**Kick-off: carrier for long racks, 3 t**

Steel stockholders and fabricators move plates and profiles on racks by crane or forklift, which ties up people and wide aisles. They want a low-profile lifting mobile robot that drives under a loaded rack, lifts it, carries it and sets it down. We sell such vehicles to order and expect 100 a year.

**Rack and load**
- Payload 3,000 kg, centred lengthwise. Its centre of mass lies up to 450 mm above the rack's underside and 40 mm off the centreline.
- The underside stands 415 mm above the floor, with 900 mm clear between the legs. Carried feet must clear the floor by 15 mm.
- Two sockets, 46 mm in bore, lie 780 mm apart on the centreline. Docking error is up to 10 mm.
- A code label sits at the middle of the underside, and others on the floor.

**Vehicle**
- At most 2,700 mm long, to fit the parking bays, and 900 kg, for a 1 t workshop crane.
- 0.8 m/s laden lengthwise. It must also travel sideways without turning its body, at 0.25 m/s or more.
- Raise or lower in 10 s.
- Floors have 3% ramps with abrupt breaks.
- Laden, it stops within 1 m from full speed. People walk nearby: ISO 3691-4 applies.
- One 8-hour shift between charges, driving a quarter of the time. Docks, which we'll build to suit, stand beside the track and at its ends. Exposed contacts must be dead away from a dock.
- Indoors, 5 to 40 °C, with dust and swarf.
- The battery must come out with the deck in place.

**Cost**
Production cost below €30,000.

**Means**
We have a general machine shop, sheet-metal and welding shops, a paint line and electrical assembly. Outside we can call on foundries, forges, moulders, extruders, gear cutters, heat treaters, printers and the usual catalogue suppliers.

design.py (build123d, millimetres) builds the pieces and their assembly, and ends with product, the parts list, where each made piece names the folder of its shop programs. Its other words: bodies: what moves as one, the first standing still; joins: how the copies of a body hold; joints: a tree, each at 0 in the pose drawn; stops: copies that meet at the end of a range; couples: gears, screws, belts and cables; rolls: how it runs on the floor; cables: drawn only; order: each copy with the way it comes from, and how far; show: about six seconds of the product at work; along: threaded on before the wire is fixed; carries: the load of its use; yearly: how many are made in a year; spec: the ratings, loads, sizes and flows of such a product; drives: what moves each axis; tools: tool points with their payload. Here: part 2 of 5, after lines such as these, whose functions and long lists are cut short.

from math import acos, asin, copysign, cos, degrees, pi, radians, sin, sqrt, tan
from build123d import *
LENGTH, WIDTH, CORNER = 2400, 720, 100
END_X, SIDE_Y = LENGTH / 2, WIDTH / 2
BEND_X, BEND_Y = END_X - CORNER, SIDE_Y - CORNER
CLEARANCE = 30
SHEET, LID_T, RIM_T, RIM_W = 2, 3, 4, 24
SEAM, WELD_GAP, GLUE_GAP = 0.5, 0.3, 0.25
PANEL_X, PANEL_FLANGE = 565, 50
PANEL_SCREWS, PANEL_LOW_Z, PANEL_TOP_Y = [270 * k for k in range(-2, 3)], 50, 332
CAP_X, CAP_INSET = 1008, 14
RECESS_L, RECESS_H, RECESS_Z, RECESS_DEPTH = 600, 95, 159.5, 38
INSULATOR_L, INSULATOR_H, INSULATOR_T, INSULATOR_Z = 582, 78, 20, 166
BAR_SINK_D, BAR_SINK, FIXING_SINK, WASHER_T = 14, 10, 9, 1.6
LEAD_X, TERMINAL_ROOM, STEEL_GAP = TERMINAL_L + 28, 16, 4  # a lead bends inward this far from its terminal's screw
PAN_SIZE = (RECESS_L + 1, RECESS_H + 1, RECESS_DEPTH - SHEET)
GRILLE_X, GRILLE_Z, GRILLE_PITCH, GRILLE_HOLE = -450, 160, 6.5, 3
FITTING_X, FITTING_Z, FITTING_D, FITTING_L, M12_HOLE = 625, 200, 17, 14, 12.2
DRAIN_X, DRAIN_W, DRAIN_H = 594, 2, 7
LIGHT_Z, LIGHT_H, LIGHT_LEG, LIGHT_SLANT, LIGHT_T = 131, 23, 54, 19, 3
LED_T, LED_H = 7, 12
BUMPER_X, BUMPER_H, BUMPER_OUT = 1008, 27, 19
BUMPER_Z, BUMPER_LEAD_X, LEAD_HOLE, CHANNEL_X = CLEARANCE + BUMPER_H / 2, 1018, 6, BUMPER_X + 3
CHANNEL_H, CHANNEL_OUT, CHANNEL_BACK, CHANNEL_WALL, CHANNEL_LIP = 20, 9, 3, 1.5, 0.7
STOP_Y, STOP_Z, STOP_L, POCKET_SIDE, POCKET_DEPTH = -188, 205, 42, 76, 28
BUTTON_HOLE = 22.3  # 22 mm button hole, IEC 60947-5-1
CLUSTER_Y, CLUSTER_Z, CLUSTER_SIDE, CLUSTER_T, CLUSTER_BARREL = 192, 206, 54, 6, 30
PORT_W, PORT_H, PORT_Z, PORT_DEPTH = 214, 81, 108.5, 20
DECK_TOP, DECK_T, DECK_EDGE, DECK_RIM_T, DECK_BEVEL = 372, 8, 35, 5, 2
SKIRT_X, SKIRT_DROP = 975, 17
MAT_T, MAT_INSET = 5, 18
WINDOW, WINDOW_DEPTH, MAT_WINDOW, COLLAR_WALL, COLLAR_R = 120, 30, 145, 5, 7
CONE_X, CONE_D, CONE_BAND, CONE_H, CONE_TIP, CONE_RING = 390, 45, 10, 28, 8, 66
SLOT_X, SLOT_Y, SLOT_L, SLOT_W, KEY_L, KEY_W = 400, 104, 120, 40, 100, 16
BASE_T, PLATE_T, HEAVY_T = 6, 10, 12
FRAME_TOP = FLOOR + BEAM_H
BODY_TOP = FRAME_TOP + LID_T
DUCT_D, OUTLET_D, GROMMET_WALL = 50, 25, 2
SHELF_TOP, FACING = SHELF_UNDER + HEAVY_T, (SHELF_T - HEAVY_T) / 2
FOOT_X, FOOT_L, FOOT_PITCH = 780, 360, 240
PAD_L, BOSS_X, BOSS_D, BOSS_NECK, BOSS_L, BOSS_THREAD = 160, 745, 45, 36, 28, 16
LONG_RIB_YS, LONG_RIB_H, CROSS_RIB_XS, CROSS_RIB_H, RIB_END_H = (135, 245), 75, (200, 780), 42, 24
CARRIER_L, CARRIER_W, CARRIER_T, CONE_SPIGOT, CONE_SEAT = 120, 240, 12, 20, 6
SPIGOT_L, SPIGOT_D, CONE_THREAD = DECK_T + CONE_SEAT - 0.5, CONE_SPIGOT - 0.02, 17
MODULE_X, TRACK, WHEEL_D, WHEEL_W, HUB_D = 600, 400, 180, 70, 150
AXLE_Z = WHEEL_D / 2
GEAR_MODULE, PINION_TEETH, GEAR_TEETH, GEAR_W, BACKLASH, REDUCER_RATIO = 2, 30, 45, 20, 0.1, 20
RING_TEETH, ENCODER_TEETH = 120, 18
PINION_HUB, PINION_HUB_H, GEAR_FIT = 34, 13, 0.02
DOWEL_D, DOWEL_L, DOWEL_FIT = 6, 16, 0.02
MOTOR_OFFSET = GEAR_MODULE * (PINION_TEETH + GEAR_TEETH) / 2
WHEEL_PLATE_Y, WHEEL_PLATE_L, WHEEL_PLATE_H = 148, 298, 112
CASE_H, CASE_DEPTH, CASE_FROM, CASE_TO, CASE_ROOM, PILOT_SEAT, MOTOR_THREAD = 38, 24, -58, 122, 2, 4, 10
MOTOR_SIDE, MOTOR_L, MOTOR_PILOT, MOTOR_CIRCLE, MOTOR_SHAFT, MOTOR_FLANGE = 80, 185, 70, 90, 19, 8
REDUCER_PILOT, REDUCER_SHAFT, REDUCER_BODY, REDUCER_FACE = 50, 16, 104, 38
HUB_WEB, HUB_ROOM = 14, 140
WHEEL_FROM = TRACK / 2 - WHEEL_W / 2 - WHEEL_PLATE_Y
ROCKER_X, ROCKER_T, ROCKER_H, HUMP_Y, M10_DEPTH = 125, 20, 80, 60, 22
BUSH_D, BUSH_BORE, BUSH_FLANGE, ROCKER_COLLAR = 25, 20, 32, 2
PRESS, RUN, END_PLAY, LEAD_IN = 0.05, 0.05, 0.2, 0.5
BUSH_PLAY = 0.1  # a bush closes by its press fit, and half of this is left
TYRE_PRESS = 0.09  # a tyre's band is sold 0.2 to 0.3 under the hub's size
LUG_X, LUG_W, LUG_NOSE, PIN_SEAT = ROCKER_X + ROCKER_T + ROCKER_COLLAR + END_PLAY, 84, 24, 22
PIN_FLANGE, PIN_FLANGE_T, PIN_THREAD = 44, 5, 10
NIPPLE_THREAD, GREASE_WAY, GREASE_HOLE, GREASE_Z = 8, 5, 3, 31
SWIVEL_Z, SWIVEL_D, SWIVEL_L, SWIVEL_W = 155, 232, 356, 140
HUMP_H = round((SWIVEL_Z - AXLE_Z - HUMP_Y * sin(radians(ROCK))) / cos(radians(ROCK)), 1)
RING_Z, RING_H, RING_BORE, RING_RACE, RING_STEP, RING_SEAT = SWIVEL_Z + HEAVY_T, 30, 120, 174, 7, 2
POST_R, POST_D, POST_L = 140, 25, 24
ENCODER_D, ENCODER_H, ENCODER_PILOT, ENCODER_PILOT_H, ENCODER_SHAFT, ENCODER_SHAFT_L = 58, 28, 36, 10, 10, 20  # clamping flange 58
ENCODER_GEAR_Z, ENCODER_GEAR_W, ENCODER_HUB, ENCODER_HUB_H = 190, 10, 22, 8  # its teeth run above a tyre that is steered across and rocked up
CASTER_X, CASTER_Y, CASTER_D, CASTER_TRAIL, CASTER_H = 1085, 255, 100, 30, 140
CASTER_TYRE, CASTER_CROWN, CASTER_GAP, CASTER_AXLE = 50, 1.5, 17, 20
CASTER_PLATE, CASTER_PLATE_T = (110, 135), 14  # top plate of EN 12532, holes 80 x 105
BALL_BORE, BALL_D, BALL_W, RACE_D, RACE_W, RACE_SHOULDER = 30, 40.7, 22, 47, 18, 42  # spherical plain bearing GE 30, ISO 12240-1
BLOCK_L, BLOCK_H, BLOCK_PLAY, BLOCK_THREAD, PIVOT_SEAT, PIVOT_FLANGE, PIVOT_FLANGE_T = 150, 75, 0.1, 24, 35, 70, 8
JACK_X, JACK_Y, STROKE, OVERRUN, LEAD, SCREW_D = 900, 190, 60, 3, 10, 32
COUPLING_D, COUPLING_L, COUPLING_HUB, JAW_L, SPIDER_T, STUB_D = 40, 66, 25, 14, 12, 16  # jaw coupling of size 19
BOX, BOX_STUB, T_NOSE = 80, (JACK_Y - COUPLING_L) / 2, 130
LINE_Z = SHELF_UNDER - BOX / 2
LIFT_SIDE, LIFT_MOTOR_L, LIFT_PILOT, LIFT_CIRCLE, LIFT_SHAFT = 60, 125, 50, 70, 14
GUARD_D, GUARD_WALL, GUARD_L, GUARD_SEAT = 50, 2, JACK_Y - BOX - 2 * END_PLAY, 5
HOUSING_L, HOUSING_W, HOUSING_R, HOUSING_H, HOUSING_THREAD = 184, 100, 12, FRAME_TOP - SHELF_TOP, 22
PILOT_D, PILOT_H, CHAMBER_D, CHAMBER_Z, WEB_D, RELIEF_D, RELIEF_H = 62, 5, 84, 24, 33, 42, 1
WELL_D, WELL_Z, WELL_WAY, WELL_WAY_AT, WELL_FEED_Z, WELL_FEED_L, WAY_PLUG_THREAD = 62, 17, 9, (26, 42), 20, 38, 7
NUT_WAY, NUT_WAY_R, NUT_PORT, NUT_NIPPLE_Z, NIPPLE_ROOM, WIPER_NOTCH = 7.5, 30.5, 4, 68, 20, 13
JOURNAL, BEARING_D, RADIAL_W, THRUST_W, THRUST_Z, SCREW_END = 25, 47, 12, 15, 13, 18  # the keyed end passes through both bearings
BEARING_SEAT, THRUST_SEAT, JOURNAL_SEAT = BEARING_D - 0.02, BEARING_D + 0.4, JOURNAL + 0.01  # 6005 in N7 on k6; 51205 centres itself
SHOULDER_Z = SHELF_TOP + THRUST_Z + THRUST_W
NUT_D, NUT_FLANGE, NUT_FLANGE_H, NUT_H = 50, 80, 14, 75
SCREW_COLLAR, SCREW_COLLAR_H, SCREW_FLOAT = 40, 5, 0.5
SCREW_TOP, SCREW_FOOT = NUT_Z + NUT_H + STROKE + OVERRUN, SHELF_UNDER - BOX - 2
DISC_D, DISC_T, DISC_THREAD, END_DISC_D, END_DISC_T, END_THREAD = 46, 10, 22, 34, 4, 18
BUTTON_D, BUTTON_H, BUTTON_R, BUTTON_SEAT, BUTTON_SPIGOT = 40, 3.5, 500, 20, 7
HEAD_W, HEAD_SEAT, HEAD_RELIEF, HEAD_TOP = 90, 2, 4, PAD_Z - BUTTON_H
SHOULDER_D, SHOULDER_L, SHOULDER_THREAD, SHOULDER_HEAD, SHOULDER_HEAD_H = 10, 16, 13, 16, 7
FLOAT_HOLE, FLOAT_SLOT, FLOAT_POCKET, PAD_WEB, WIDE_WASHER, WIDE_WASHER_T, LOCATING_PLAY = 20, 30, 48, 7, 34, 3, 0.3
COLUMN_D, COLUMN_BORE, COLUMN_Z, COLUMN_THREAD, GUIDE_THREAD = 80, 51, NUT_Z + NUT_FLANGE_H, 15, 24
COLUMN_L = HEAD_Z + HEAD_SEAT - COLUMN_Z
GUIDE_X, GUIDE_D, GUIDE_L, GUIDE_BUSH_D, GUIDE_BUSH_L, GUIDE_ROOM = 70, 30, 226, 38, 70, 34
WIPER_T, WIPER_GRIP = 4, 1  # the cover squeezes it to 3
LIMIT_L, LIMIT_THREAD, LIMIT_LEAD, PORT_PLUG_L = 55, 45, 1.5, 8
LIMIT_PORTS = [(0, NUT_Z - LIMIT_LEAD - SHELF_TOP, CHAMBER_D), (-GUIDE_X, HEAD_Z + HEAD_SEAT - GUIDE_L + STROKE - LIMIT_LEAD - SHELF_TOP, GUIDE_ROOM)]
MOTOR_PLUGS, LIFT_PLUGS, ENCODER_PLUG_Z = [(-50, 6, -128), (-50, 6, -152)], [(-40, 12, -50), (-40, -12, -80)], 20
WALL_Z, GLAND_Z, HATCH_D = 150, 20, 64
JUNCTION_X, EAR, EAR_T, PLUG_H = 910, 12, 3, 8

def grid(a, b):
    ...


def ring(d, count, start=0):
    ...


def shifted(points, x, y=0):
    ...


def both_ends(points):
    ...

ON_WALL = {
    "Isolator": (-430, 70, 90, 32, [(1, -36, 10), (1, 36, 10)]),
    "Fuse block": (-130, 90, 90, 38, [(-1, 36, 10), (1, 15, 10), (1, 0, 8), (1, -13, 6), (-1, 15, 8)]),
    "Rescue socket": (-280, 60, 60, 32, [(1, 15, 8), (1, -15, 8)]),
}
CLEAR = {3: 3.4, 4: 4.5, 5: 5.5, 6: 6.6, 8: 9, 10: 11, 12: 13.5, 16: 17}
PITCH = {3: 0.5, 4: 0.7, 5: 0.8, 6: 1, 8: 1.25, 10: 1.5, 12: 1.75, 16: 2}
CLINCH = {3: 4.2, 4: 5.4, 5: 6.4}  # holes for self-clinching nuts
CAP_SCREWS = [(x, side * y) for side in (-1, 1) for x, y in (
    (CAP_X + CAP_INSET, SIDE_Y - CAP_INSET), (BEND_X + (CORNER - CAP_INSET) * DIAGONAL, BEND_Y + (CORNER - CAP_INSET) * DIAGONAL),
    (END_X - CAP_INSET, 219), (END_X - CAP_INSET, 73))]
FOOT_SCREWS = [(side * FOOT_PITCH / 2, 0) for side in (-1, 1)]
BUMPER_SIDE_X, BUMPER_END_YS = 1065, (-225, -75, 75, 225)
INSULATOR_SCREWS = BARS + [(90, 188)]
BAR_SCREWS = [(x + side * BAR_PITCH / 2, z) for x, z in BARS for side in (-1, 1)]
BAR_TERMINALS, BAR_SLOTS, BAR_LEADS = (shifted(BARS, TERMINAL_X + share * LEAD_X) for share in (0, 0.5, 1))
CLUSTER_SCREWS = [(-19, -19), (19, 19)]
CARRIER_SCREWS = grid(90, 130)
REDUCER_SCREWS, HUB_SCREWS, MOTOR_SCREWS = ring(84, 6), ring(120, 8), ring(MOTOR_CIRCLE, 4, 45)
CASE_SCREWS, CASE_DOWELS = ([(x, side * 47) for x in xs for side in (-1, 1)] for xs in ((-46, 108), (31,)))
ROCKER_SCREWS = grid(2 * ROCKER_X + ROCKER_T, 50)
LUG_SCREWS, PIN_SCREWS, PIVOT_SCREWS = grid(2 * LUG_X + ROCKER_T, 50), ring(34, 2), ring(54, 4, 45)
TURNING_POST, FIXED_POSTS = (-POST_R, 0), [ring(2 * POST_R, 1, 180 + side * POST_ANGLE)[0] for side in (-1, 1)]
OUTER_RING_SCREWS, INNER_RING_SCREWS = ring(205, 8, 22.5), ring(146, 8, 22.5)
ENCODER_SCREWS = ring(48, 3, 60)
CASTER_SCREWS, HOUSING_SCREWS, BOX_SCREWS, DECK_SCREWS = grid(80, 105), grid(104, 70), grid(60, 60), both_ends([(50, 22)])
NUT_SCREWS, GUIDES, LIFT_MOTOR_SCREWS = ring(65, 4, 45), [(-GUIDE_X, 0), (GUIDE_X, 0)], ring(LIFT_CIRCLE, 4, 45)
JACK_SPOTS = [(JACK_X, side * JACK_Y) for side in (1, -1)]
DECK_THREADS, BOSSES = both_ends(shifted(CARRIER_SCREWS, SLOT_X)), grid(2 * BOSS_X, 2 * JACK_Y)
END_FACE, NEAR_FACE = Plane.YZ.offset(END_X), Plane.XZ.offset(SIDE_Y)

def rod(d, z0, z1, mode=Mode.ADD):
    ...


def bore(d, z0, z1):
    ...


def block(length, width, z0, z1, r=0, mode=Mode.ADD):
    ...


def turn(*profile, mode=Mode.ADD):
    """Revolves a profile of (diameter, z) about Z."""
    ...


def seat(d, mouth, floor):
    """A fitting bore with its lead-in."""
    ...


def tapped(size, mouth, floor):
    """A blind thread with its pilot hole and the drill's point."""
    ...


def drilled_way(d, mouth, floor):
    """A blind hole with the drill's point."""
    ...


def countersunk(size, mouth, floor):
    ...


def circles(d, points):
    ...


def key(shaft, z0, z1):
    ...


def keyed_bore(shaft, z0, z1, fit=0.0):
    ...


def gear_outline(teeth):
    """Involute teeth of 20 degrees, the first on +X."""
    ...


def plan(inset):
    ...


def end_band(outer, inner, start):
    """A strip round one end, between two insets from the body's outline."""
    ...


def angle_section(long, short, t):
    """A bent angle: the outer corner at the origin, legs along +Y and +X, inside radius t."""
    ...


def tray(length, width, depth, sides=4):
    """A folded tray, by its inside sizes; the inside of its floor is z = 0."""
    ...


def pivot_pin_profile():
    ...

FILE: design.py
def make_pivot_pin():
    """Its shoulder takes the bogie's side load."""
    profile = pivot_pin_profile()
    with BuildPart() as part:
        turn((0, profile[0][1]), *profile, (0, profile[-1][1]))
        with Locations(*PIVOT_SCREWS):
            bore(CLEAR[6], -PIVOT_FLANGE_T, 0)
    return part.part


def make_pivot_race():
    with BuildPart() as part:
        rod(RACE_D, -RACE_W / 2, RACE_W / 2)
        Sphere((BALL_D + RUN) / 2, rotation=(0, 0, 90), mode=Mode.SUBTRACT)
    return part.part


def make_pivot_ball():
    with BuildPart() as part:
        Sphere(BALL_D / 2)
        rod(BALL_D + 1, -BALL_W / 2, BALL_W / 2, Mode.INTERSECT)
        bore(BALL_BORE, -BALL_W, BALL_W)
    return part.part


# ---------------------------------------------------------------- drive module
def make_rocker_bush():
    """Its collar stands on z = 0."""
    d, c = BUSH_D + PRESS, LEAD_IN
    with BuildPart() as part:
        turn((BUSH_BORE, -ROCKER_T), (d - 2 * c, -ROCKER_T), (d, c - ROCKER_T), (d, 0), (BUSH_FLANGE, 0), (BUSH_FLANGE, ROCKER_COLLAR),
             (BUSH_BORE + 2 * c, ROCKER_COLLAR), (BUSH_BORE, ROCKER_COLLAR - c))
    return part.part


def make_stop_post():
    """One stands on the swivel plate, and meets two that hang from the module plate."""
    with BuildPart() as part:
        turn((12, 0), (POST_D, 0), (POST_D, POST_L - 1), (POST_D - 2, POST_L), (12, POST_L))
    return part.part


def make_slewing_inner():
    with BuildPart() as part:
        rod(RING_RACE, RING_STEP, RING_STEP + RING_H)
        with Locations((0, 0, 18)):
            Torus(RING_RACE / 2, 5)
        bore(RING_BORE, 0, RING_STEP + RING_H)
        with Locations(*INNER_RING_SCREWS):
            bore(8, RING_STEP + RING_H - 20, RING_STEP + RING_H)
    return part.part


def make_slewing_outer():
    with BuildPart() as part:
        extrude(gear_outline(RING_TEETH), RING_H)
        bore(RING_RACE + 0.4, 0, RING_H)
        with Locations((0, 0, 18)):
            Torus(RING_RACE / 2, 5.1, mode=Mode.SUBTRACT)
        with Locations(*OUTER_RING_SCREWS):
            bore(8, 0, 20)
    return part.part


def make_swivel_plate():
    with BuildPart() as part:
        with BuildSketch():
            Circle(SWIVEL_D / 2)
            RectangleRounded(SWIVEL_L, SWIVEL_W, 15)
            circles(DUCT_D, [(0, 0)])
        extrude(amount=HEAVY_T)
        with Locations(TURNING_POST):
            countersunk(12, 0, HEAVY_T)
        with Locations(*OUTER_RING_SCREWS):
            countersunk(8, 0, HEAVY_T)
        with Locations(*LUG_SCREWS):
            countersunk(10, HEAVY_T, 0)
    return part.part


def make_lug():
    top = SWIVEL_Z - AXLE_Z
    with BuildPart() as part:
        with BuildSketch() as outline:
            Circle(LUG_NOSE)
            Polygon((LUG_NOSE, 0), (LUG_W / 2, top - 30), (LUG_W / 2, top), (-LUG_W / 2, top), (-LUG_W / 2, top - 30), (-LUG_NOSE, 0), align=None)
            fillet(outline.vertices().filter_by_position(Axis.Y, -1, 1), 15)
        extrude(amount=ROCKER_T)
        seat(PIN_SEAT, ROCKER_T, 0)
        with Locations(*PIN_SCREWS):
            tapped(5, ROCKER_T, ROCKER_T - PIN_THREAD)
        with Locations(*[Pos(y, 0, ROCKER_T / 2) * Rot(-90, 0, 0) for _, y in LUG_SCREWS[:2]]):
            tapped(10, top, top - M10_DEPTH)
    return part.part


def rocker_pin_profile():
    d, seat_d, tip = BUSH_BORE - BUSH_PLAY, PIN_SEAT - 0.03, LUG_X + ROCKER_T - ROCKER_X
    return [(PIN_FLANGE, -PIN_FLANGE_T), (PIN_FLANGE, 0), (seat_d, 0), (seat_d, ROCKER_T - 1), (seat_d - 1, ROCKER_T - LEAD_IN), (d, ROCKER_T - LEAD_IN),
            (d, tip - 1), (d - 2, tip)]


def make_rocker_pin():
    profile = rocker_pin_profile()
    with BuildPart() as part:
        turn((0, profile[0][1]), *profile, (0, profile[-1][1]))
        with Locations(*PIN_SCREWS):
            bore(CLEAR[5], -PIN_FLANGE_T, 0)
        tapped(6, -PIN_FLANGE_T, NIPPLE_THREAD - PIN_FLANGE_T)
        drilled_way(GREASE_WAY, 0, GREASE_Z + GREASE_HOLE)
        with Locations(Pos(0, 0, GREASE_Z) * Rot(0, 90, 0)):
            bore(GREASE_HOLE, -BUSH_BORE, BUSH_BORE)
    return part.part


def nipple(thread, across, hexagon):
    """Cone nipple DIN 71412 A."""
    with BuildPart() as part:
        turn((0, -5.5), (thread, -5.5), (thread, 0), (4.5, hexagon), (4.5, hexagon + 2.5), (6.5, hexagon + 4), (6.5, hexagon + 5.5), (4, hexagon + 7),
             (0, hexagon + 7))
        with BuildSketch():
            RegularPolygon(across / 2, 6, major_radius=False)
        extrude(amount=hexagon)
    return part.part


def make_rocker_plate():
    """Its hump meets the swivel plate at each end of the rocking."""
    half = [(WHEEL_PLATE_Y, -ROCKER_H / 2), (WHEEL_PLATE_Y, ROCKER_H / 2), (WHEEL_PLATE_Y - 20, ROCKER_H / 2), (HUMP_Y, HUMP_H)]
    with BuildPart() as part:
        with BuildSketch() as outline:
            Polygon(*half, *[(-x, y) for x, y in half[::-1]], align=None)
            fillet([v for v in outline.vertices() if HUMP_Y + 1 < abs(v.X) < WHEEL_PLATE_Y - 1], 30)
        extrude(amount=ROCKER_T)
        seat(BUSH_D, ROCKER_T, 0)
        with Locations(*[Pos(0, y, ROCKER_T / 2) * Rot(0, side * 90, 0) for _, y in ROCKER_SCREWS[:2] for side in (-1, 1)]):
            tapped(10, WHEEL_PLATE_Y, WHEEL_PLATE_Y - M10_DEPTH)
    return part.part


def make_wheel_plate():
    with BuildPart() as part:
        with BuildSketch():
            RectangleRounded(WHEEL_PLATE_L, WHEEL_PLATE_H, 12)
            circles(CLEAR[10], ROCKER_SCREWS)
            circles(6, CASE_SCREWS)
            circles(DOWEL_D - DOWEL_FIT, CASE_DOWELS)
        extrude(amount=HEAVY_T)
        seat(REDUCER_PILOT, 0, HEAVY_T)
        with Locations(*REDUCER_SCREWS):
            countersunk(8, 0, HEAVY_T)
    return part.part


def gear_rooms():
    return [(x, GEAR_MODULE * (teeth + 2) + 2 * CASE_ROOM) for x, teeth in ((0, GEAR_TEETH), (MOTOR_OFFSET, PINION_TEETH))]


def make_gear_case():
    """Two dowels set the gears' centre distance. It is packed with grease and closed with liquid sealant"""
    with BuildPart() as part:
        with Locations(((CASE_FROM + CASE_TO) / 2, 0)):
            block(CASE_TO - CASE_FROM, WHEEL_PLATE_H, -CASE_H, 0, 12)
        for x, d in gear_rooms():
            with Locations((x, 0)):
                bore(d, -CASE_DEPTH, 0)
        with Locations((MOTOR_OFFSET, 0)):
            bore(gear_rooms()[1][1], -CASE_H, 0)
            seat(MOTOR_PILOT, -CASE_H, PILOT_SEAT - CASE_H)
            with Locations(*MOTOR_SCREWS):
                tapped(6, -CASE_H, MOTOR_THREAD - CASE_H)
        with Locations(*CASE_SCREWS):
            bore(CLEAR[6], -CASE_H, 0)
        with Locations(*CASE_DOWELS):
            bore(DOWEL_D + DOWEL_FIT, -CASE_H, 0)
    return part.part


def make_pinion():
    with BuildPart() as part:
        extrude(gear_outline(PINION_TEETH), GEAR_W)
        rod(PINION_HUB, -PINION_HUB_H, 0)
        keyed_bore(MOTOR_SHAFT, -PINION_HUB_H, GEAR_W, GEAR_FIT)
        seat(MOTOR_SHAFT + GEAR_FIT, -PINION_HUB_H, 0)
        with Locations(Pos(0, 0, -PINION_HUB_H / 2) * Rot(0, -90, 0)):
            bore(5, 0, PINION_HUB)
    return part.part


def make_gear():
    with BuildPart() as part:
        extrude(gear_outline(GEAR_TEETH), GEAR_W)
        keyed_bore(REDUCER_SHAFT, 0, GEAR_W, GEAR_FIT)
        seat(REDUCER_SHAFT + GEAR_FIT, GEAR_W, 0)
    return part.part


def make_encoder_pinion():
    with BuildPart() as part:
        extrude(gear_outline(ENCODER_TEETH), ENCODER_GEAR_W)
        rod(ENCODER_HUB, -ENCODER_HUB_H, 0)
        seat(ENCODER_SHAFT + 0.02, -ENCODER_HUB_H, ENCODER_GEAR_W)
        with Locations(Pos(0, 0, -ENCODER_HUB_H / 2) * Rot(0, -90, 0)):
            bore(4, 0, ENCODER_HUB)
    return part.part


def make_hub():
    """Carries the press-on tyre; z = 0 is its inner edge."""
    web, c, d = REDUCER_FACE - WHEEL_FROM, LEAD_IN, HUB_D + TYRE_PRESS
    with BuildPart() as part:
        turn((HUB_ROOM, 0), (d, 0), (d, WHEEL_W - 1), (d - 2, WHEEL_W), (HUB_ROOM, WHEEL_W), (HUB_ROOM, web + HUB_WEB), (REDUCER_BODY, web + HUB_WEB),
             (REDUCER_BODY, web + c), (REDUCER_BODY + 2 * c, web), (HUB_ROOM, web))
        with Locations(*HUB_SCREWS):
            bore(CLEAR[8], web, web + HUB_WEB)
    return part.part


def make_tyre():
    with BuildPart() as part:
        turn((HUB_D, 0), (WHEEL_D - 6, 0), (WHEEL_D, 3), (WHEEL_D, WHEEL_W - 3), (WHEEL_D - 6, WHEEL_W), (HUB_D, WHEEL_W))
    return part.part


def servo_case(side, length, pilot, screws, screw, shaft):
    """Flange on z = 0; stator, brake and encoder lie behind it."""
    notch = side / 2 - screws[0][0] + screw + 1
    with BuildPart() as part:
        with BuildSketch(Plane.XY.offset(-MOTOR_FLANGE)):
            Rectangle(side, side)
            with Locations(*grid(side, side)):
                RectangleRounded(2 * notch, 2 * notch, screw, mode=Mode.SUBTRACT)
        extrude(amount=MOTOR_FLANGE + 28 - length)
        rod(side - 8, -length, 28 - length)
        block(side, side, -MOTOR_FLANGE, 0, 4)
        rod(pilot - RUN, 0, 3)
        bore(shaft + 6.4, -12, 3)
        bore(side / 2 + 1, 0.4 * -length - 12 - RUN, RUN - 12)
        with Locations(*screws):
            bore(CLEAR[screw], -MOTOR_FLANGE, 0)
    return part.part


def servo_shaft(side, length, shaft, reach):
    with BuildPart() as part:
        turn((0, 0.4 * -length - 12), (side / 2, 0.4 * -length - 12), (side / 2, -12), (shaft + 6, -12), (shaft + 6, 3), (shaft, 3),
             (shaft, reach - 1), (shaft - 2, reach), (0, reach))
        key(shaft, 8, reach - 2)
    return part.part


def make_travel_motor():
    with BuildPart() as part:
        add(servo_case(MOTOR_SIDE, MOTOR_L, MOTOR_PILOT, MOTOR_SCREWS, 6, MOTOR_SHAFT))
        for x, y, z in MOTOR_PLUGS:
            with Locations(Pos(x, y, z) * Rot(-90, 0, 0)):
                rod(14, 0, PLUG_H)
                block(22, 18, PLUG_H, 19)
    return part.part


def make_travel_rotor():
    return servo_shaft(MOTOR_SIDE, MOTOR_L, MOTOR_SHAFT, 35)


def make_reducer_spindle():
    with BuildPart() as part:
        turn((24.4, 6), (REDUCER_PILOT - RUN, 6), (REDUCER_PILOT - RUN, HEAVY_T), (110, HEAVY_T), (110, 24), (80, 24), (80, 70), (24.4, 70))
        with Locations(*REDUCER_SCREWS):
            bore(8, HEAVY_T, 23)
    return part.part


def make_reducer_drum():
    with BuildPart() as part:
        turn((80.4, 25), (136, 25), (136, REDUCER_FACE), (REDUCER_BODY - RUN, REDUCER_FACE), (REDUCER_BODY - RUN, 82), (REDUCER_BODY - 4, 84), (0, 84), (0, 71),
             (80.4, 71))
        with Locations(*HUB_SCREWS):
            bore(8, 25, REDUCER_FACE)
    return part.part


def make_reducer_input():
    with BuildPart() as part:
        turn((0, -CASE_ROOM - GEAR_W), (REDUCER_SHAFT, -CASE_ROOM - GEAR_W), (REDUCER_SHAFT, -CASE_ROOM), (24, -CASE_ROOM), (24, 70.5), (0, 70.5))
        key(REDUCER_SHAFT, -GEAR_W, -CASE_ROOM - 2)
    return part.part


def make_encoder():
    with BuildPart() as part:
        rod(ENCODER_D, 0, ENCODER_H)
        rod(ENCODER_PILOT, -ENCODER_PILOT_H, 0)
        bore(ENCODER_SHAFT + 0.2, -ENCODER_PILOT_H, 15)
        with Locations(*ENCODER_SCREWS):
            bore(4, 0, 7)
        with Locations(Pos(0, 0, ENCODER_PLUG_Z) * Rot(0, 90, 0)):
            rod(12, 20, ENCODER_D / 2 + PLUG_H)
    return part.part


def make_encoder_shaft():
    with BuildPart() as part:
        rod(ENCODER_SHAFT, -ENCODER_PILOT_H - ENCODER_SHAFT_L, 14.9)
    return part.part


def make_caster_plate():
    with BuildPart() as part:
        block(*CASTER_PLATE, CASTER_H - CASTER_PLATE_T, CASTER_H, 10)
        rod(60, CASTER_H - 28, CASTER_H)
        with Locations(*CASTER_SCREWS):
            bore(CLEAR[10], 0, CASTER_H)
    return part.part


def make_caster_fork():
    race, reach = CASTER_H - 34, CASTER_GAP / 2 + CASTER_TYRE - 2
    with BuildPart() as part:
        with BuildSketch(Plane.XZ):
            Polygon((-42, race), (-CASTER_TRAIL - 20, CASTER_D / 2), (-CASTER_TRAIL + 16, CASTER_D / 2 - 12), (36, race), align=None)
            with Locations((-CASTER_TRAIL, CASTER_D / 2)):
                Circle(22)
        extrude(amount=CASTER_GAP / 2 - 0.5, both=True)
        with Locations(Pos(-CASTER_TRAIL, 0, CASTER_D / 2) * Rot(90, 0, 0)):
            rod(CASTER_AXLE, -reach, reach)
            for side in (-1, 1):
                rod(CASTER_AXLE + 8, *sorted((side * reach, side * (reach + 2))))
        rod(92, race, CASTER_H - CASTER_PLATE_T - 0.5)
        bore(60.2, CASTER_H - 28.1, CASTER_H)
    return part.part


def make_caster_wheels():
    """One of a caster's twins. They turn apart, and their crowned treads scrub little as the caster swings."""
    r, inside, web, hub = CASTER_D / 2 - CASTER_CROWN, (CASTER_AXLE + BUSH_PLAY) / 2, CASTER_TYRE - 4, CASTER_TYRE - 2.5
    with BuildPart() as part:
        with BuildSketch(Plane.XZ):
            with BuildLine():
                Polyline((r, CASTER_TYRE - 2), (r - 2, CASTER_TYRE), (38, CASTER_TYRE), (36, web), (16, web), (16, hub), (inside, hub), (inside, 0),
                         (r - 2, 0), (r, 2))
                ThreePointArc((r, 2), (CASTER_D / 2, CASTER_TYRE / 2), (r, CASTER_TYRE - 2))
            make_face()
        revolve(axis=Axis.Z)
    return part.part


# ---------------------------------------------------------------- lift
WELL_FEED = Pos(WELL_WAY_AT[0], HOUSING_W / 2, WELL_FEED_Z) * Rot(-90, 0, 0)
NUT_FEED = Pos(0, (COLUMN_D - RUN) / 2, NUT_NIPPLE_Z) * Rot(-90, 0, 0)


def make_jack_housing():
    with BuildPart() as part:
        block(HOUSING_L, HOUSING_W, 0, HOUSING_H, HOUSING_R)
        turn((0, 0), (PILOT_D - RUN, 0), (PILOT_D - RUN, LEAD_IN - PILOT_H), (PILOT_D - RUN - 2 * LEAD_IN, -PILOT_H), (0, -PILOT_H))
        bore(CHAMBER_D, CHAMBER_Z, HOUSING_H)
        bore(WEB_D, 0, CHAMBER_Z)
        bore(WELL_D, WELL_Z, CHAMBER_Z)
        bore(THRUST_SEAT, THRUST_Z, WELL_Z)
        seat(BEARING_SEAT, -PILOT_H, RADIAL_W - PILOT_H)
        bore(RELIEF_D, 0, RADIAL_W - PILOT_H + RELIEF_H)
        with Locations(*GUIDES):
            bore(GUIDE_ROOM, 0, HOUSING_H)
            seat(GUIDE_BUSH_D, HOUSING_H, HOUSING_H - GUIDE_BUSH_L)
        with Locations(*HOUSING_SCREWS):
            tapped(12, 0, HOUSING_THREAD)
        with Locations(*[Pos(x, 0, z) * Rot(90, 0, 0) for x, z, _ in LIMIT_PORTS]):
            bore(12, 0, HOUSING_W)  # M12 x 1: limit switch, or plug
        with Locations(WELL_WAY_AT):
            drilled_way(WELL_WAY, HOUSING_H, WELL_FEED_Z - 1)
            bore(10, HOUSING_H - NIPPLE_THREAD, HOUSING_H)  # M10 x 1
        with Locations(WELL_FEED):
            drilled_way(5 - PITCH[5], 0, -WELL_FEED_L)
            bore(5, -WAY_PLUG_THREAD, 0)
    return part.part


def make_guide_bush():
    """Graphite plugs in its wall lubricate it for life; they are left undrawn"""
    d, inside, c = GUIDE_BUSH_D + PRESS, GUIDE_D + BUSH_PLAY, LEAD_IN
    with BuildPart() as part:
        turn((inside, 0), (d - 2 * c, 0), (d, c), (d, GUIDE_BUSH_L), (inside + 2 * c, GUIDE_BUSH_L), (inside, GUIDE_BUSH_L - c))
    return part.part


def make_guide_shaft():
    """Hardened, chromed shafting, 30 h6 as sold."""
    with BuildPart() as part:
        turn((0, -GUIDE_L), (GUIDE_D - 2, -GUIDE_L), (GUIDE_D, 1 - GUIDE_L), (GUIDE_D, -LEAD_IN), (GUIDE_D - 2 * LEAD_IN, 0), (0, 0))
        tapped(12, 0, -GUIDE_THREAD)
    return part.part


def make_column():
    c, d = LEAD_IN, COLUMN_D - RUN
    with BuildPart() as part:
        turn((NUT_D + RUN + 2 * c, 0), (d, 0), (d, COLUMN_L - c), (d - 2 * c, COLUMN_L), (COLUMN_BORE, COLUMN_L), (COLUMN_BORE, NUT_H),
             (NUT_D + RUN, NUT_H), (NUT_D + RUN, c))
        with Locations(*NUT_SCREWS):
            tapped(8, 0, COLUMN_THREAD)
            tapped(8, COLUMN_L, COLUMN_L - COLUMN_THREAD)
        with Locations((0, NUT_WAY_R)):
            drilled_way(NUT_WAY, 0, NUT_NIPPLE_Z + 3)
        with Locations(NUT_FEED):
            bore(6, NUT_WAY_R - d / 2, 0)
    return part.part


def make_jack_head():
    with BuildPart() as part:
        block(HOUSING_L, HEAD_W, 0, HEAVY_T, 20)
        bore(COLUMN_D, 0, HEAD_SEAT)
        bore(COLUMN_BORE, 0, HEAD_RELIEF)
        seat(BUTTON_SEAT, HEAVY_T, 0)
        with Locations(*NUT_SCREWS):
            countersunk(8, HEAVY_T, 0)
        with Locations(*DECK_SCREWS):
            bore(8, 0, HEAVY_T)
        with Locations(*GUIDES):
            bore(GUIDE_D + RUN, 0, HEAD_SEAT)
            countersunk(12, HEAVY_T, 0)
    return part.part


def button_rim():
    return BUTTON_H - BUTTON_R + sqrt(BUTTON_R ** 2 - BUTTON_D ** 2 / 4)


def make_head_button():
    """The deck rests on its crown, over the screw's axis, and so its bending reaches neither nut nor guides."""
    r = (BUTTON_SEAT + PRESS) / 2
    with BuildPart() as part:
        with BuildSketch(Plane.XZ):
            with BuildLine():
                Polyline((0, BUTTON_H), (0, -BUTTON_SPIGOT), (r - LEAD_IN, -BUTTON_SPIGOT), (r, LEAD_IN - BUTTON_SPIGOT), (r, 0), (BUTTON_D / 2, 0),
                         (BUTTON_D / 2, button_rim()))
                RadiusArc((0, BUTTON_H), (BUTTON_D / 2, button_rim()), BUTTON_R)
            make_face()
        revolve(axis=Axis.Z)
    return part.part

def make_deck_screw():
    d, top = SHOULDER_D - 0.02, SHOULDER_L + SHOULDER_HEAD_H
    return screw(8, SHOULDER_THREAD, [(8, 0), (d, 0), (d, SHOULDER_L), (SHOULDER_HEAD, SHOULDER_L), (SHOULDER_HEAD, top - 0.8), (SHOULDER_HEAD - 1.6, top)],
                 5, top, 4)


def locating_profile():
    d, inside, foot = FLOAT_HOLE - LOCATING_PLAY, SHOULDER_D + LOCATING_PLAY, -PAD_WEB
    return [(inside, foot), (d - 2 * LEAD_IN, foot), (d, foot + LEAD_IN), (d, 0), (WIDE_WASHER, 0), (WIDE_WASHER, WIDE_WASHER_T), (inside, WIDE_WASHER_T)]


def make_locating_bush():
    """Fills a deck pad's hole round a shoulder screw, in the place of a washer. Its flange lies on z = 0."""
    with BuildPart() as part:
        turn(*locating_profile())
    return part.part


def make_stop_disc():
    """The lift's upper hard stop."""
    with BuildPart() as part:
        rod(DISC_D, 0, DISC_T)
        countersunk(12, DISC_T, 0)
    return part.part


def make_end_disc():
    """Keeps the ball screw from rising. It stands clear of the gearbox, so that the thrust bearing alone carries the load."""
    return sleeve(CLEAR[8], END_DISC_D, END_DISC_T)


def make_shaft_guard():
    return sleeve(GUARD_D - 2 * GUARD_WALL, GUARD_D, GUARD_L)


def make_wiper():
    with BuildPart() as part:
        with BuildSketch():
            RectangleRounded(HOUSING_L, HOUSING_W, HOUSING_R)
            circles(COLUMN_D - WIPER_GRIP, [(0, 0)])
            circles(GUIDE_D - WIPER_GRIP, GUIDES)
            with Locations((WELL_WAY_AT[0], HOUSING_W / 2)):
                SlotCenterToCenter(HOUSING_W - 2 * WELL_WAY_AT[1], WIPER_NOTCH, rotation=90, mode=Mode.SUBTRACT)
        extrude(amount=WIPER_T)
    return part.part


def spider_outline():
    with BuildSketch() as outline:
        Circle(11)
        with PolarLocations(0, 6):
            Rectangle(COUPLING_D, 8, align=(Align.MIN, Align.CENTER))
        Circle(COUPLING_D / 2, mode=Mode.INTERSECT)
    return outline.sketch


def make_coupling_hub():
    with BuildPart() as part:
        rod(COUPLING_D, 0, COUPLING_HUB)
        with BuildSketch(Plane.XY.offset(COUPLING_HUB)):
            with PolarLocations(0, 3):
                Polygon((0, 0), *ring(2 * COUPLING_D, 6)[:2], align=None)
            Circle(COUPLING_D / 2, mode=Mode.INTERSECT)
            add(spider_outline(), mode=Mode.SUBTRACT)
        extrude(amount=JAW_L)
        keyed_bore(STUB_D, 0, COUPLING_HUB, GEAR_FIT)
        seat(STUB_D + GEAR_FIT, 0, COUPLING_HUB)
    return part.part


def make_coupling_spider():
    with BuildPart() as part:
        extrude(spider_outline(), SPIDER_T / 2, both=True)
        bore(STUB_D, -SPIDER_T, SPIDER_T)
    return part.part


def make_ball_screw():
    """Ends machined by its maker; z = 0 is the shoulder on the thrust bearing. Its collar is the lift's lower hard stop."""
    top, foot, neck = SCREW_TOP - SHOULDER_Z, SCREW_FOOT - SHOULDER_Z, SHELF_TOP - PILOT_H - SHOULDER_Z + 0.5
    with BuildPart() as part:
        turn((0, foot), (SCREW_END - 2, foot), (SCREW_END, foot + 1), (SCREW_END, neck), (JOURNAL - 1, neck), (JOURNAL_SEAT, neck + 0.5),
             (JOURNAL_SEAT, 0), (SCREW_COLLAR, 0), (SCREW_COLLAR, SCREW_COLLAR_H), (SCREW_D, SCREW_COLLAR_H), (SCREW_D, top), (0, top))
        key(SCREW_END, foot + 10, foot + 50)
        bore(12, top - DISC_THREAD, top)
        bore(8, foot, foot + END_THREAD)
    return part.part


def make_ball_nut():
    with BuildPart() as part:
        turn((SCREW_D + 0.2, 0), (NUT_FLANGE, 0), (NUT_FLANGE, NUT_FLANGE_H), (NUT_D, NUT_FLANGE_H), (NUT_D, NUT_H), (SCREW_D + 0.2, NUT_H))
        with Locations(*NUT_SCREWS):
            bore(CLEAR[8], 0, NUT_FLANGE_H)
        with Locations((0, NUT_WAY_R)):
            bore(NUT_PORT + 1, (NUT_FLANGE_H - NUT_PORT) / 2 - 1, NUT_FLANGE_H)  # lubrication port
        with Locations(Pos(0, 0, NUT_FLANGE_H / 2) * Rot(-90, 0, 0)):
            bore(NUT_PORT, 0, NUT_WAY_R)
    return part.part


def make_thrust_race():
    with BuildPart() as part:
        rod(BEARING_D, 0, 4.5)
        with Locations((0, 0, THRUST_W / 2)):
            Torus(18, 3.4)
        bore(27, 0, THRUST_W)
    return part.part


def make_thrust_washer():
    with BuildPart() as part:
        rod(BEARING_D - 0.4, THRUST_W - 4.1, THRUST_W)
        bore(JOURNAL, 0, THRUST_W)
    return part.part


def gearbox_case(*sides):
    """A cube about the crossing of its shafts, with four through bolts and a spigot round each shaft that lies along Y."""
    with BuildPart() as part:
        block(BOX, BOX, -BOX / 2, BOX / 2, 4)
        bore(72, -30, 30)
        with Locations(*[Rot(-90 * side, 0, 0) for side in sides]):
            rod(GUARD_D - 2 * GUARD_WALL - END_PLAY, BOX / 2, BOX / 2 + GUARD_SEAT)
            bore(33, BOX / 2, BOX)
            bore(26.2, 0, BOX)
        with Locations(*BOX_SCREWS):
            bore(CLEAR[8], -BOX / 2, BOX / 2)
    return part.part


def bevel_shaft(small, large):
    """A bevel gear on a shaft along +Z with a keyed end; its cone's ends are (diameter, z)."""
    tip = BOX_STUB + COUPLING_HUB
    with BuildPart() as part:
        turn((0, small[1]), small, large, (26, large[1]), (26, BOX / 2 + RUN), (32, BOX / 2 + RUN), (32, BOX_STUB), (STUB_D, BOX_STUB), (STUB_D, tip - 1),
             (STUB_D - 2, tip), (0, tip))
        key(STUB_D, BOX_STUB + 2, tip - 3)
    return part.part


def make_bevel_case():
    """Its pilot centres it in the shelf, and keeps the ball bearing above it in its seat."""
    with BuildPart() as part:
        add(gearbox_case(-1))
        rod(PILOT_D - RUN, BOX / 2, BOX / 2 + HEAVY_T - PILOT_H - END_PLAY)
        bore(RELIEF_D, BOX / 2 + 4, BOX)
        bore(30.2, -BOX, BOX)
    return part.part


def make_bevel_input():
    return bevel_shaft((19.2, 20), (29.2, 30))


def make_bevel_output():
    top, foot = SHELF_TOP - PILOT_H - SCREW_FLOAT - LINE_Z, SCREW_FOOT + SCREW_FLOAT - LINE_Z
    with BuildPart() as part:
        turn((0, foot), (30, foot), (30, -29.9), (36, -29.9), (36, -24), (30, -24), (30, 10.4), (40, 10.4), (60, 15.4), (60, 22), (36, 22), (36, 29.9),
             (30, 29.9), (30, top), (0, top))
        keyed_bore(SCREW_END, foot, top)
    return part.part


def make_t_case():
    with BuildPart() as part:
        add(gearbox_case(-1, 1))
        with Locations(Rot(0, 90, 0)):
            rod(LIFT_SIDE + 2, BOX / 2, T_NOSE - 20)
            block(LIFT_SIDE + 2, LIFT_SIDE + 2, T_NOSE - 20, T_NOSE, 4)
            bore(26.2, 0, T_NOSE)
            bore(LIFT_PILOT, T_NOSE - 4, T_NOSE)
            with Locations(*LIFT_MOTOR_SCREWS):
                bore(5, T_NOSE - 12, T_NOSE)
    return part.part


def make_t_input():
    with BuildPart() as part:
        turn((0, 16), (31, 16), (47, 24), (26, 24), (26, T_NOSE - 5), (0, T_NOSE - 5))
        keyed_bore(LIFT_SHAFT, T_NOSE - 31, T_NOSE)
    return part.part


def make_t_output():
    return bevel_shaft((31, 16), (47, 24))


def make_lift_motor():
    with BuildPart() as part:
        add(servo_case(LIFT_SIDE, LIFT_MOTOR_L, LIFT_PILOT, LIFT_MOTOR_SCREWS, 5, LIFT_SHAFT))
        with Locations(*LIFT_PLUGS):
            rod(14, -PLUG_H, 0)
            block(22, 12, -PLUG_H - 9, -PLUG_H)
    return part.part


def make_lift_rotor():
    return servo_shaft(LIFT_SIDE, LIFT_MOTOR_L, LIFT_SHAFT, 30)


def make_limit_switch():
    with BuildPart() as part:
        turn((0, 0), (12, 0), (12, LIMIT_THREAD), (10, LIMIT_THREAD), (10, LIMIT_L), (0, LIMIT_L))
    return part.part


def make_port_plug():
    return screw(12, PORT_PLUG_L, [(12, 0), (17, 0), (17, 3)], 6, 3, 5)


# ---------------------------------------------------------------- deck
def deck_holes(length, width, cone_d):
    with Locations(*grid(2 * SLOT_X, 2 * SLOT_Y)):
        SlotOverall(length, width, mode=Mode.SUBTRACT)
    circles(cone_d, both_ends([(CONE_X, 0)]))


def make_deck_plate():
    with BuildPart() as part:
        with BuildSketch():
            add(plan(DECK_RIM_T))
            Rectangle(WINDOW, WINDOW, mode=Mode.SUBTRACT)
            deck_holes(KEY_L + 0.5, KEY_W + 0.5, CONE_SPIGOT + 1)
            circles(8, DECK_THREADS)
            circles(FLOAT_POCKET, [p for at in both_ends(JACK_SPOTS) for p in shifted(DECK_SCREWS, *at)])
            circles(BOSS_NECK + 2 * WELD_GAP, BOSSES)
        extrude(amount=DECK_T)
    return part.part


def make_deck_pad():
    """Welded between two long ribs, over a jack; plugs through the deck plate's holes set it by its milled pockets."""
    with BuildPart() as part:
        with BuildSketch():
            RectangleRounded(PAD_L, LONG_RIB_YS[1] - LONG_RIB_YS[0] - DECK_T, 5)
            circles(FLOAT_HOLE, DECK_SCREWS[:1])
            with Locations(DECK_SCREWS[1]):
                SlotOverall(FLOAT_SLOT, FLOAT_HOLE, mode=Mode.SUBTRACT)
        extrude(amount=HEAVY_T)
        with Locations(*DECK_SCREWS):
            bore(FLOAT_POCKET, PAD_WEB, HEAVY_T)
    return part.part


def make_lifting_boss():
    """Takes an eye bolt DIN 580 M16, to hoist the whole carrier or the deck alone."""
    with BuildPart() as part:
        turn((BOSS_THREAD, 0), (BOSS_D, 0), (BOSS_D, BOSS_L - DECK_T), (BOSS_NECK, BOSS_L - DECK_T), (BOSS_NECK, BOSS_L - LEAD_IN),
             (BOSS_NECK - 2 * LEAD_IN, BOSS_L), (BOSS_THREAD, BOSS_L))
    return part.part


def make_deck_rim():
    with BuildPart() as part:
        extrude(plan(0), DECK_EDGE)
        chamfer(part.edges().group_by(Axis.Z)[-1], DECK_BEVEL)
        extrude(plan(DECK_RIM_T), DECK_EDGE, mode=Mode.SUBTRACT)
        split(bisect_by=Plane.YZ.offset(SKIRT_X + WELD_GAP))
    return part.part


def make_deck_skirt():
    half = [(SKIRT_X - SKIRT_DROP, -DECK_EDGE - SKIRT_DROP), (SKIRT_X, -DECK_EDGE), (SKIRT_X, 0)]
    with BuildPart() as part:
        with BuildSketch():
            Polygon(*half, *[(-x, y) for x, y in half[::-1]], align=None)
        extrude(amount=DECK_RIM_T)
        chamfer(part.edges().group_by(Axis.Z)[-1].sort_by(Axis.Y)[-1], DECK_BEVEL)
    return part.part


def make_long_rib():
    """Slotted into the cross ribs."""
    reach = END_X - DECK_RIM_T - SEAM
    half = [(CROSS_RIB_XS[1] + 30, -LONG_RIB_H), (CAP_X, -RIB_END_H), (reach, -RIB_END_H), (reach, 0)]
    with BuildPart() as part:
        with BuildSketch():
            Polygon(*half, *[(-x, y) for x, y in half[::-1]], align=None)
            with Locations(*both_ends([(x, 0) for x in CROSS_RIB_XS])):
                Rectangle(DECK_T + 2 * WELD_GAP, CROSS_RIB_H + 2 * WELD_GAP, mode=Mode.SUBTRACT)
        extrude(amount=DECK_T)
    return part.part


def make_cross_rib():
    """Slotted into the long ribs."""
    with BuildPart() as part:
        with BuildSketch():
            Rectangle(WIDTH - 2 * DECK_RIM_T, CROSS_RIB_H, align=(Align.CENTER, Align.MAX))
            with Locations(*[(side * y, -CROSS_RIB_H) for y in LONG_RIB_YS for side in (-1, 1)]):
                Rectangle(DECK_T + 2 * WELD_GAP, CROSS_RIB_H, mode=Mode.SUBTRACT)
        extrude(amount=DECK_T)
    return part.part


def make_window_collar():
    with BuildPart() as part:
        with BuildSketch():
            RectangleRounded(WINDOW + 2 * COLLAR_WALL, WINDOW + 2 * COLLAR_WALL, COLLAR_R)
            RectangleRounded(WINDOW, WINDOW, COLLAR_R - COLLAR_WALL, mode=Mode.SUBTRACT)
        extrude(amount=WINDOW_DEPTH - DECK_T)
    return part.part


def make_mat():
    """Laid on a peelable adhesive: it rolls back from the deck's screws and lifting bosses."""
    with BuildPart() as part:
        with BuildSketch():
            add(end_band(MAT_INSET, None, 1))
            Rectangle(MAT_WINDOW, MAT_WINDOW, mode=Mode.SUBTRACT)
            deck_holes(SLOT_L, SLOT_W, CONE_RING)
        extrude(amount=MAT_T)
    return part.part


def make_cone_carrier():
    """Its two keys stand in the deck's slots and take the cone's side load."""
    with BuildPart() as part:
        block(CARRIER_L, CARRIER_W, -CARRIER_T, 0, 10)
        with BuildSketch():
            with Locations((0, -SLOT_Y), (0, SLOT_Y)):
                SlotOverall(KEY_L, KEY_W)
        extrude(amount=DECK_T)
        with Locations((CONE_X - SLOT_X, 0)):
            seat(CONE_SPIGOT, 0, -CONE_SEAT)  # 20 H7
            bore(CLEAR[10], -CARRIER_T, 0)
        with Locations(*CARRIER_SCREWS):
            bore(CLEAR[8], -CARRIER_T, 0)
    return part.part


def make_cone():
    with BuildPart() as part:
        turn((0, -SPIGOT_L), (SPIGOT_D - 2, -SPIGOT_L), (SPIGOT_D, 1 - SPIGOT_L), (SPIGOT_D, 0), (CONE_D, 0), (CONE_D, CONE_BAND), (CONE_TIP, CONE_H),
             (0, CONE_H))
        tapped(10, -SPIGOT_L, CONE_THREAD - SPIGOT_L)
    return part.part


# ---------------------------------------------------------------- shells and covers
def light_band(outer, inner, gap=0.0):
    """The shape of a corner light about the corner's centre, from its lower edge up, made smaller by the gap."""
    with BuildPart() as part:
        with BuildSketch(Plane.XY.offset(gap)):
            for inset, mode in ((outer, Mode.ADD), (inner, Mode.SUBTRACT)):
                with Locations((-CORNER, -CORNER)):
                    RectangleRounded(4 * CORNER - 2 * inset, 4 * CORNER - 2 * inset, CORNER - inset, mode=mode)
            with Locations((-LIGHT_LEG, -LIGHT_LEG)):
                Rectangle(2 * CORNER, 2 * CORNER, align=(Align.MIN, Align.MIN), mode=Mode.INTERSECT)
        extrude(amount=LIGHT_H - 2 * gap)
        for face in (Plane.XZ, Plane.YZ):
            with BuildSketch(face):
                Polygon((-LIGHT_LEG - 1, 0), (-LIGHT_LEG + gap, 0), (-LIGHT_LEG + gap + LIGHT_SLANT, LIGHT_H), (-LIGHT_LEG - 1, LIGHT_H), align=None)
            extrude(amount=2 * CORNER, both=True, mode=Mode.SUBTRACT)
    return part.part


LIGHTS = [Pos(BEND_X, BEND_Y, LIGHT_Z), Pos(BEND_X, -BEND_Y, LIGHT_Z) * Rot(0, 0, -90)]
BUMPER_SCREWS = ([END_FACE.location * Pos(y, BUMPER_Z) for y in BUMPER_END_YS]
                 + [Rot(0, 0, angle) * NEAR_FACE.location * Pos(side * BUMPER_SIDE_X, BUMPER_Z) for angle, side in ((0, 1), (180, -1))])
BUMPER_LEAD = NEAR_FACE.location * Pos(BUMPER_LEAD_X, BUMPER_Z)


def end_cutouts():
    with BuildSketch() as cuts:
        with Locations((STOP_Y, STOP_Z)):
            RectangleRounded(POCKET_SIDE - 2, POCKET_SIDE - 2, 3)
        with Locations((0, PORT_Z)):
            RectangleRounded(PORT_W, PORT_H, 3)
        with Locations((CLUSTER_Y, CLUSTER_Z)):
            Circle(CLUSTER_BARREL / 2 + 0.5)
            with Locations(*CLUSTER_SCREWS):
                Circle(CLEAR[4] / 2)
    return cuts.sketch


def make_shell():
    """The far end has the same fittings."""
    with BuildPart() as part:
        with BuildSketch(Plane.XY.offset(CLEARANCE)):
            add(end_band(0, SHEET, PANEL_X + SEAM))
        extrude(amount=FRAME_TOP - CLEARANCE)
        extrude(END_FACE * end_cutouts(), -SHEET, mode=Mode.SUBTRACT)
        with BuildSketch(Plane.XZ):
            with Locations((FITTING_X, FITTING_Z)):
                Circle(M12_HOLE / 2)
            with Locations((DRAIN_X, CLEARANCE)):
                Rectangle(DRAIN_W, 2 * DRAIN_H)
        extrude(amount=WIDTH, both=True, mode=Mode.SUBTRACT)
        with Locations(*LIGHTS):
            add(light_band(-1, SHEET + 1), mode=Mode.SUBTRACT)
        with Locations(*BUMPER_SCREWS):
            bore(CLINCH[3], -SHEET, 0)
        with Locations(BUMPER_LEAD):
            bore(LEAD_HOLE, -SHEET, 0)
    return part.part


def make_shell_rim():
    """Welded inside the shell at its top."""
    with BuildPart() as part:
        with BuildSketch():
            add(end_band(SHEET, SHEET + RIM_W, PANEL_X + 5))
            circles(4, CAP_SCREWS)
        extrude(amount=RIM_T)
    return part.part


def make_shell_foot():
    """Welded inside the shell's three sides; the corners stay free for the casters."""
    with BuildPart() as part:
        with BuildSketch():
            Rectangle(FOOT_L, RIM_W)
            circles(4, FOOT_SCREWS)
        extrude(amount=RIM_T)
    return part.part


def make_stop_pocket():
    with BuildPart() as part:
        add(tray(POCKET_SIDE, POCKET_SIDE, POCKET_DEPTH))
        bore(BUTTON_HOLE, -SHEET, 0)
    return part.part


def make_diffuser():
    return light_band(0, LIGHT_T, GLUE_GAP)


def make_led_strip():
    with BuildPart() as part:
        add(light_band(LIGHT_T, LIGHT_T + LED_T, (LIGHT_H - LED_H) / 2))
    return part.part


def channel_section():
    """Out from the shell, and up from the bumper's middle."""
    top, inside = CHANNEL_H / 2, CHANNEL_H / 2 - CHANNEL_WALL
    half = [(0, top), (CHANNEL_OUT, top), (CHANNEL_OUT, inside - CHANNEL_LIP), (CHANNEL_OUT - 1.5, inside - CHANNEL_LIP), (CHANNEL_OUT - 1.5, inside),
            (CHANNEL_BACK, inside)]
    return half + [(u, -v) for u, v in half[::-1]]


def round_the_end(section, start):
    with BuildPart() as part:
        with BuildLine(Plane.XY.offset(BUMPER_Z)) as path:
            FilletPolyline((start, -SIDE_Y), (END_X, -SIDE_Y), (END_X, SIDE_Y), (start, SIDE_Y), radius=CORNER)
        with BuildSketch(Plane((start, -SIDE_Y, BUMPER_Z), x_dir=(0, -1, 0), z_dir=(-1, 0, 0))):
            add(section)
        sweep(path=path.wire())
    return part.part


def make_bumper_rail():
    """Extruded channel that grips the safety edge's foot."""
    with BuildSketch() as section:
        Polygon(*channel_section()[::-1], align=None)
    with BuildPart() as part:
        add(round_the_end(section.sketch, CHANNEL_X))
        with Locations(*BUMPER_SCREWS):
            countersunk(3, CHANNEL_BACK, 0)
        with Locations(BUMPER_LEAD):
            bore(LEAD_HOLE, 0, CHANNEL_BACK)
    return part.part


def make_safety_edge():
    with BuildSketch() as section:
        Rectangle(BUMPER_OUT, BUMPER_H, align=(Align.MIN, Align.CENTER))
        fillet(section.vertices().group_by(Axis.X)[-1], 6)
        Polygon(*channel_section()[::-1], align=None, mode=Mode.SUBTRACT)
        Rectangle(CHANNEL_BACK + 1, CHANNEL_H, align=(Align.MIN, Align.CENTER), mode=Mode.SUBTRACT)
    with BuildPart() as part:
        add(round_the_end(section.sketch, BUMPER_X))
        with Locations(*[(BUMPER_X + 1, side * (SIDE_Y + CHANNEL_OUT / 2)) for side in (-1, 1)]):
            block(2, CHANNEL_OUT, BUMPER_Z - CHANNEL_H / 2 - 1, BUMPER_Z + CHANNEL_H / 2 + 1)  # end caps
    return part.part


def panel_cutouts():
    with BuildSketch() as cuts:
        with Locations((0, RECESS_Z)):
            Rectangle(RECESS_L, RECESS_H)
        with Locations(*shifted([(0, 0)] + [p for k in range(1, 5) for p in ring(2 * k * GRILLE_PITCH, 6 * k)], GRILLE_X, GRILLE_Z)):
            Circle(GRILLE_HOLE / 2)
    return cuts.sketch


def hatches():
    with BuildSketch() as cuts:
        with Locations(*[(ON_WALL[name][0], WALL_Z) for name in ("Isolator", "Rescue socket")]):
            Circle(HATCH_D / 2)
    return cuts.sketch


def panel(cutouts):
    with BuildPart() as part:
        with BuildSketch(Plane((0, -SIDE_Y, BODY_TOP + SHEET), x_dir=(0, 1, 0), z_dir=(-1, 0, 0))):
            add(angle_section(BODY_TOP + SHEET - CLEARANCE, PANEL_FLANGE, SHEET))
        extrude(amount=PANEL_X, both=True)
        with Locations(*[NEAR_FACE.location * Pos(x, PANEL_LOW_Z) for x in PANEL_SCREWS], *[Pos(x, -PANEL_TOP_Y, BODY_TOP + SHEET) for x in PANEL_SCREWS]):
            bore(CLEAR[4], -SHEET, 0)
        extrude(NEAR_FACE * cutouts, -SHEET, mode=Mode.SUBTRACT)
    return part.part


def make_plain_panel():
    """The far side's panel, drawn on the near side. Isolator and rescue socket look through it, and the fuses lie behind it."""
    return panel(hatches())


def make_contact_panel():
    return panel(panel_cutouts())


def pan_holes():
    with BuildSketch() as holes:
        with Locations(*shifted(BAR_SCREWS, 0, -RECESS_Z)):
            Circle(BAR_SINK_D / 2 + 1)
        with Locations(*shifted(BAR_SLOTS, 0, -RECESS_Z)):
            RectangleRounded(LEAD_X + TERMINAL_ROOM + STEEL_GAP, TERMINAL_ROOM + STEEL_GAP, 5)
    return holes.sketch


def make_contact_pan():
    with BuildPart() as part:
        add(tray(*PAN_SIZE))
        extrude(pan_holes(), -SHEET, mode=Mode.SUBTRACT)
        with Locations(*shifted(INSULATOR_SCREWS, 0, -RECESS_Z)):
            bore(CLINCH[4], -SHEET, 0)
    return part.part


def make_contact_insulator():
    with BuildPart() as part:
        block(INSULATOR_L, INSULATOR_H, 0, INSULATOR_T, 3)
        with Locations(*shifted(BAR_SCREWS, 0, -INSULATOR_Z)):
            bore(CLEAR[6], 0, INSULATOR_T)
            bore(BAR_SINK_D, 0, BAR_SINK)
        with Locations(*shifted(BAR_SLOTS, 0, -INSULATOR_Z)):
            block(LEAD_X + TERMINAL_ROOM, TERMINAL_ROOM, 0, INSULATOR_T, 4.5, Mode.SUBTRACT)  # room for a terminal behind each bar
        with Locations(*shifted(INSULATOR_SCREWS, 0, -INSULATOR_Z)):
            bore(CLEAR[4], 0, INSULATOR_T)
            bore(8, INSULATOR_T - FIXING_SINK, INSULATOR_T)
    return part.part
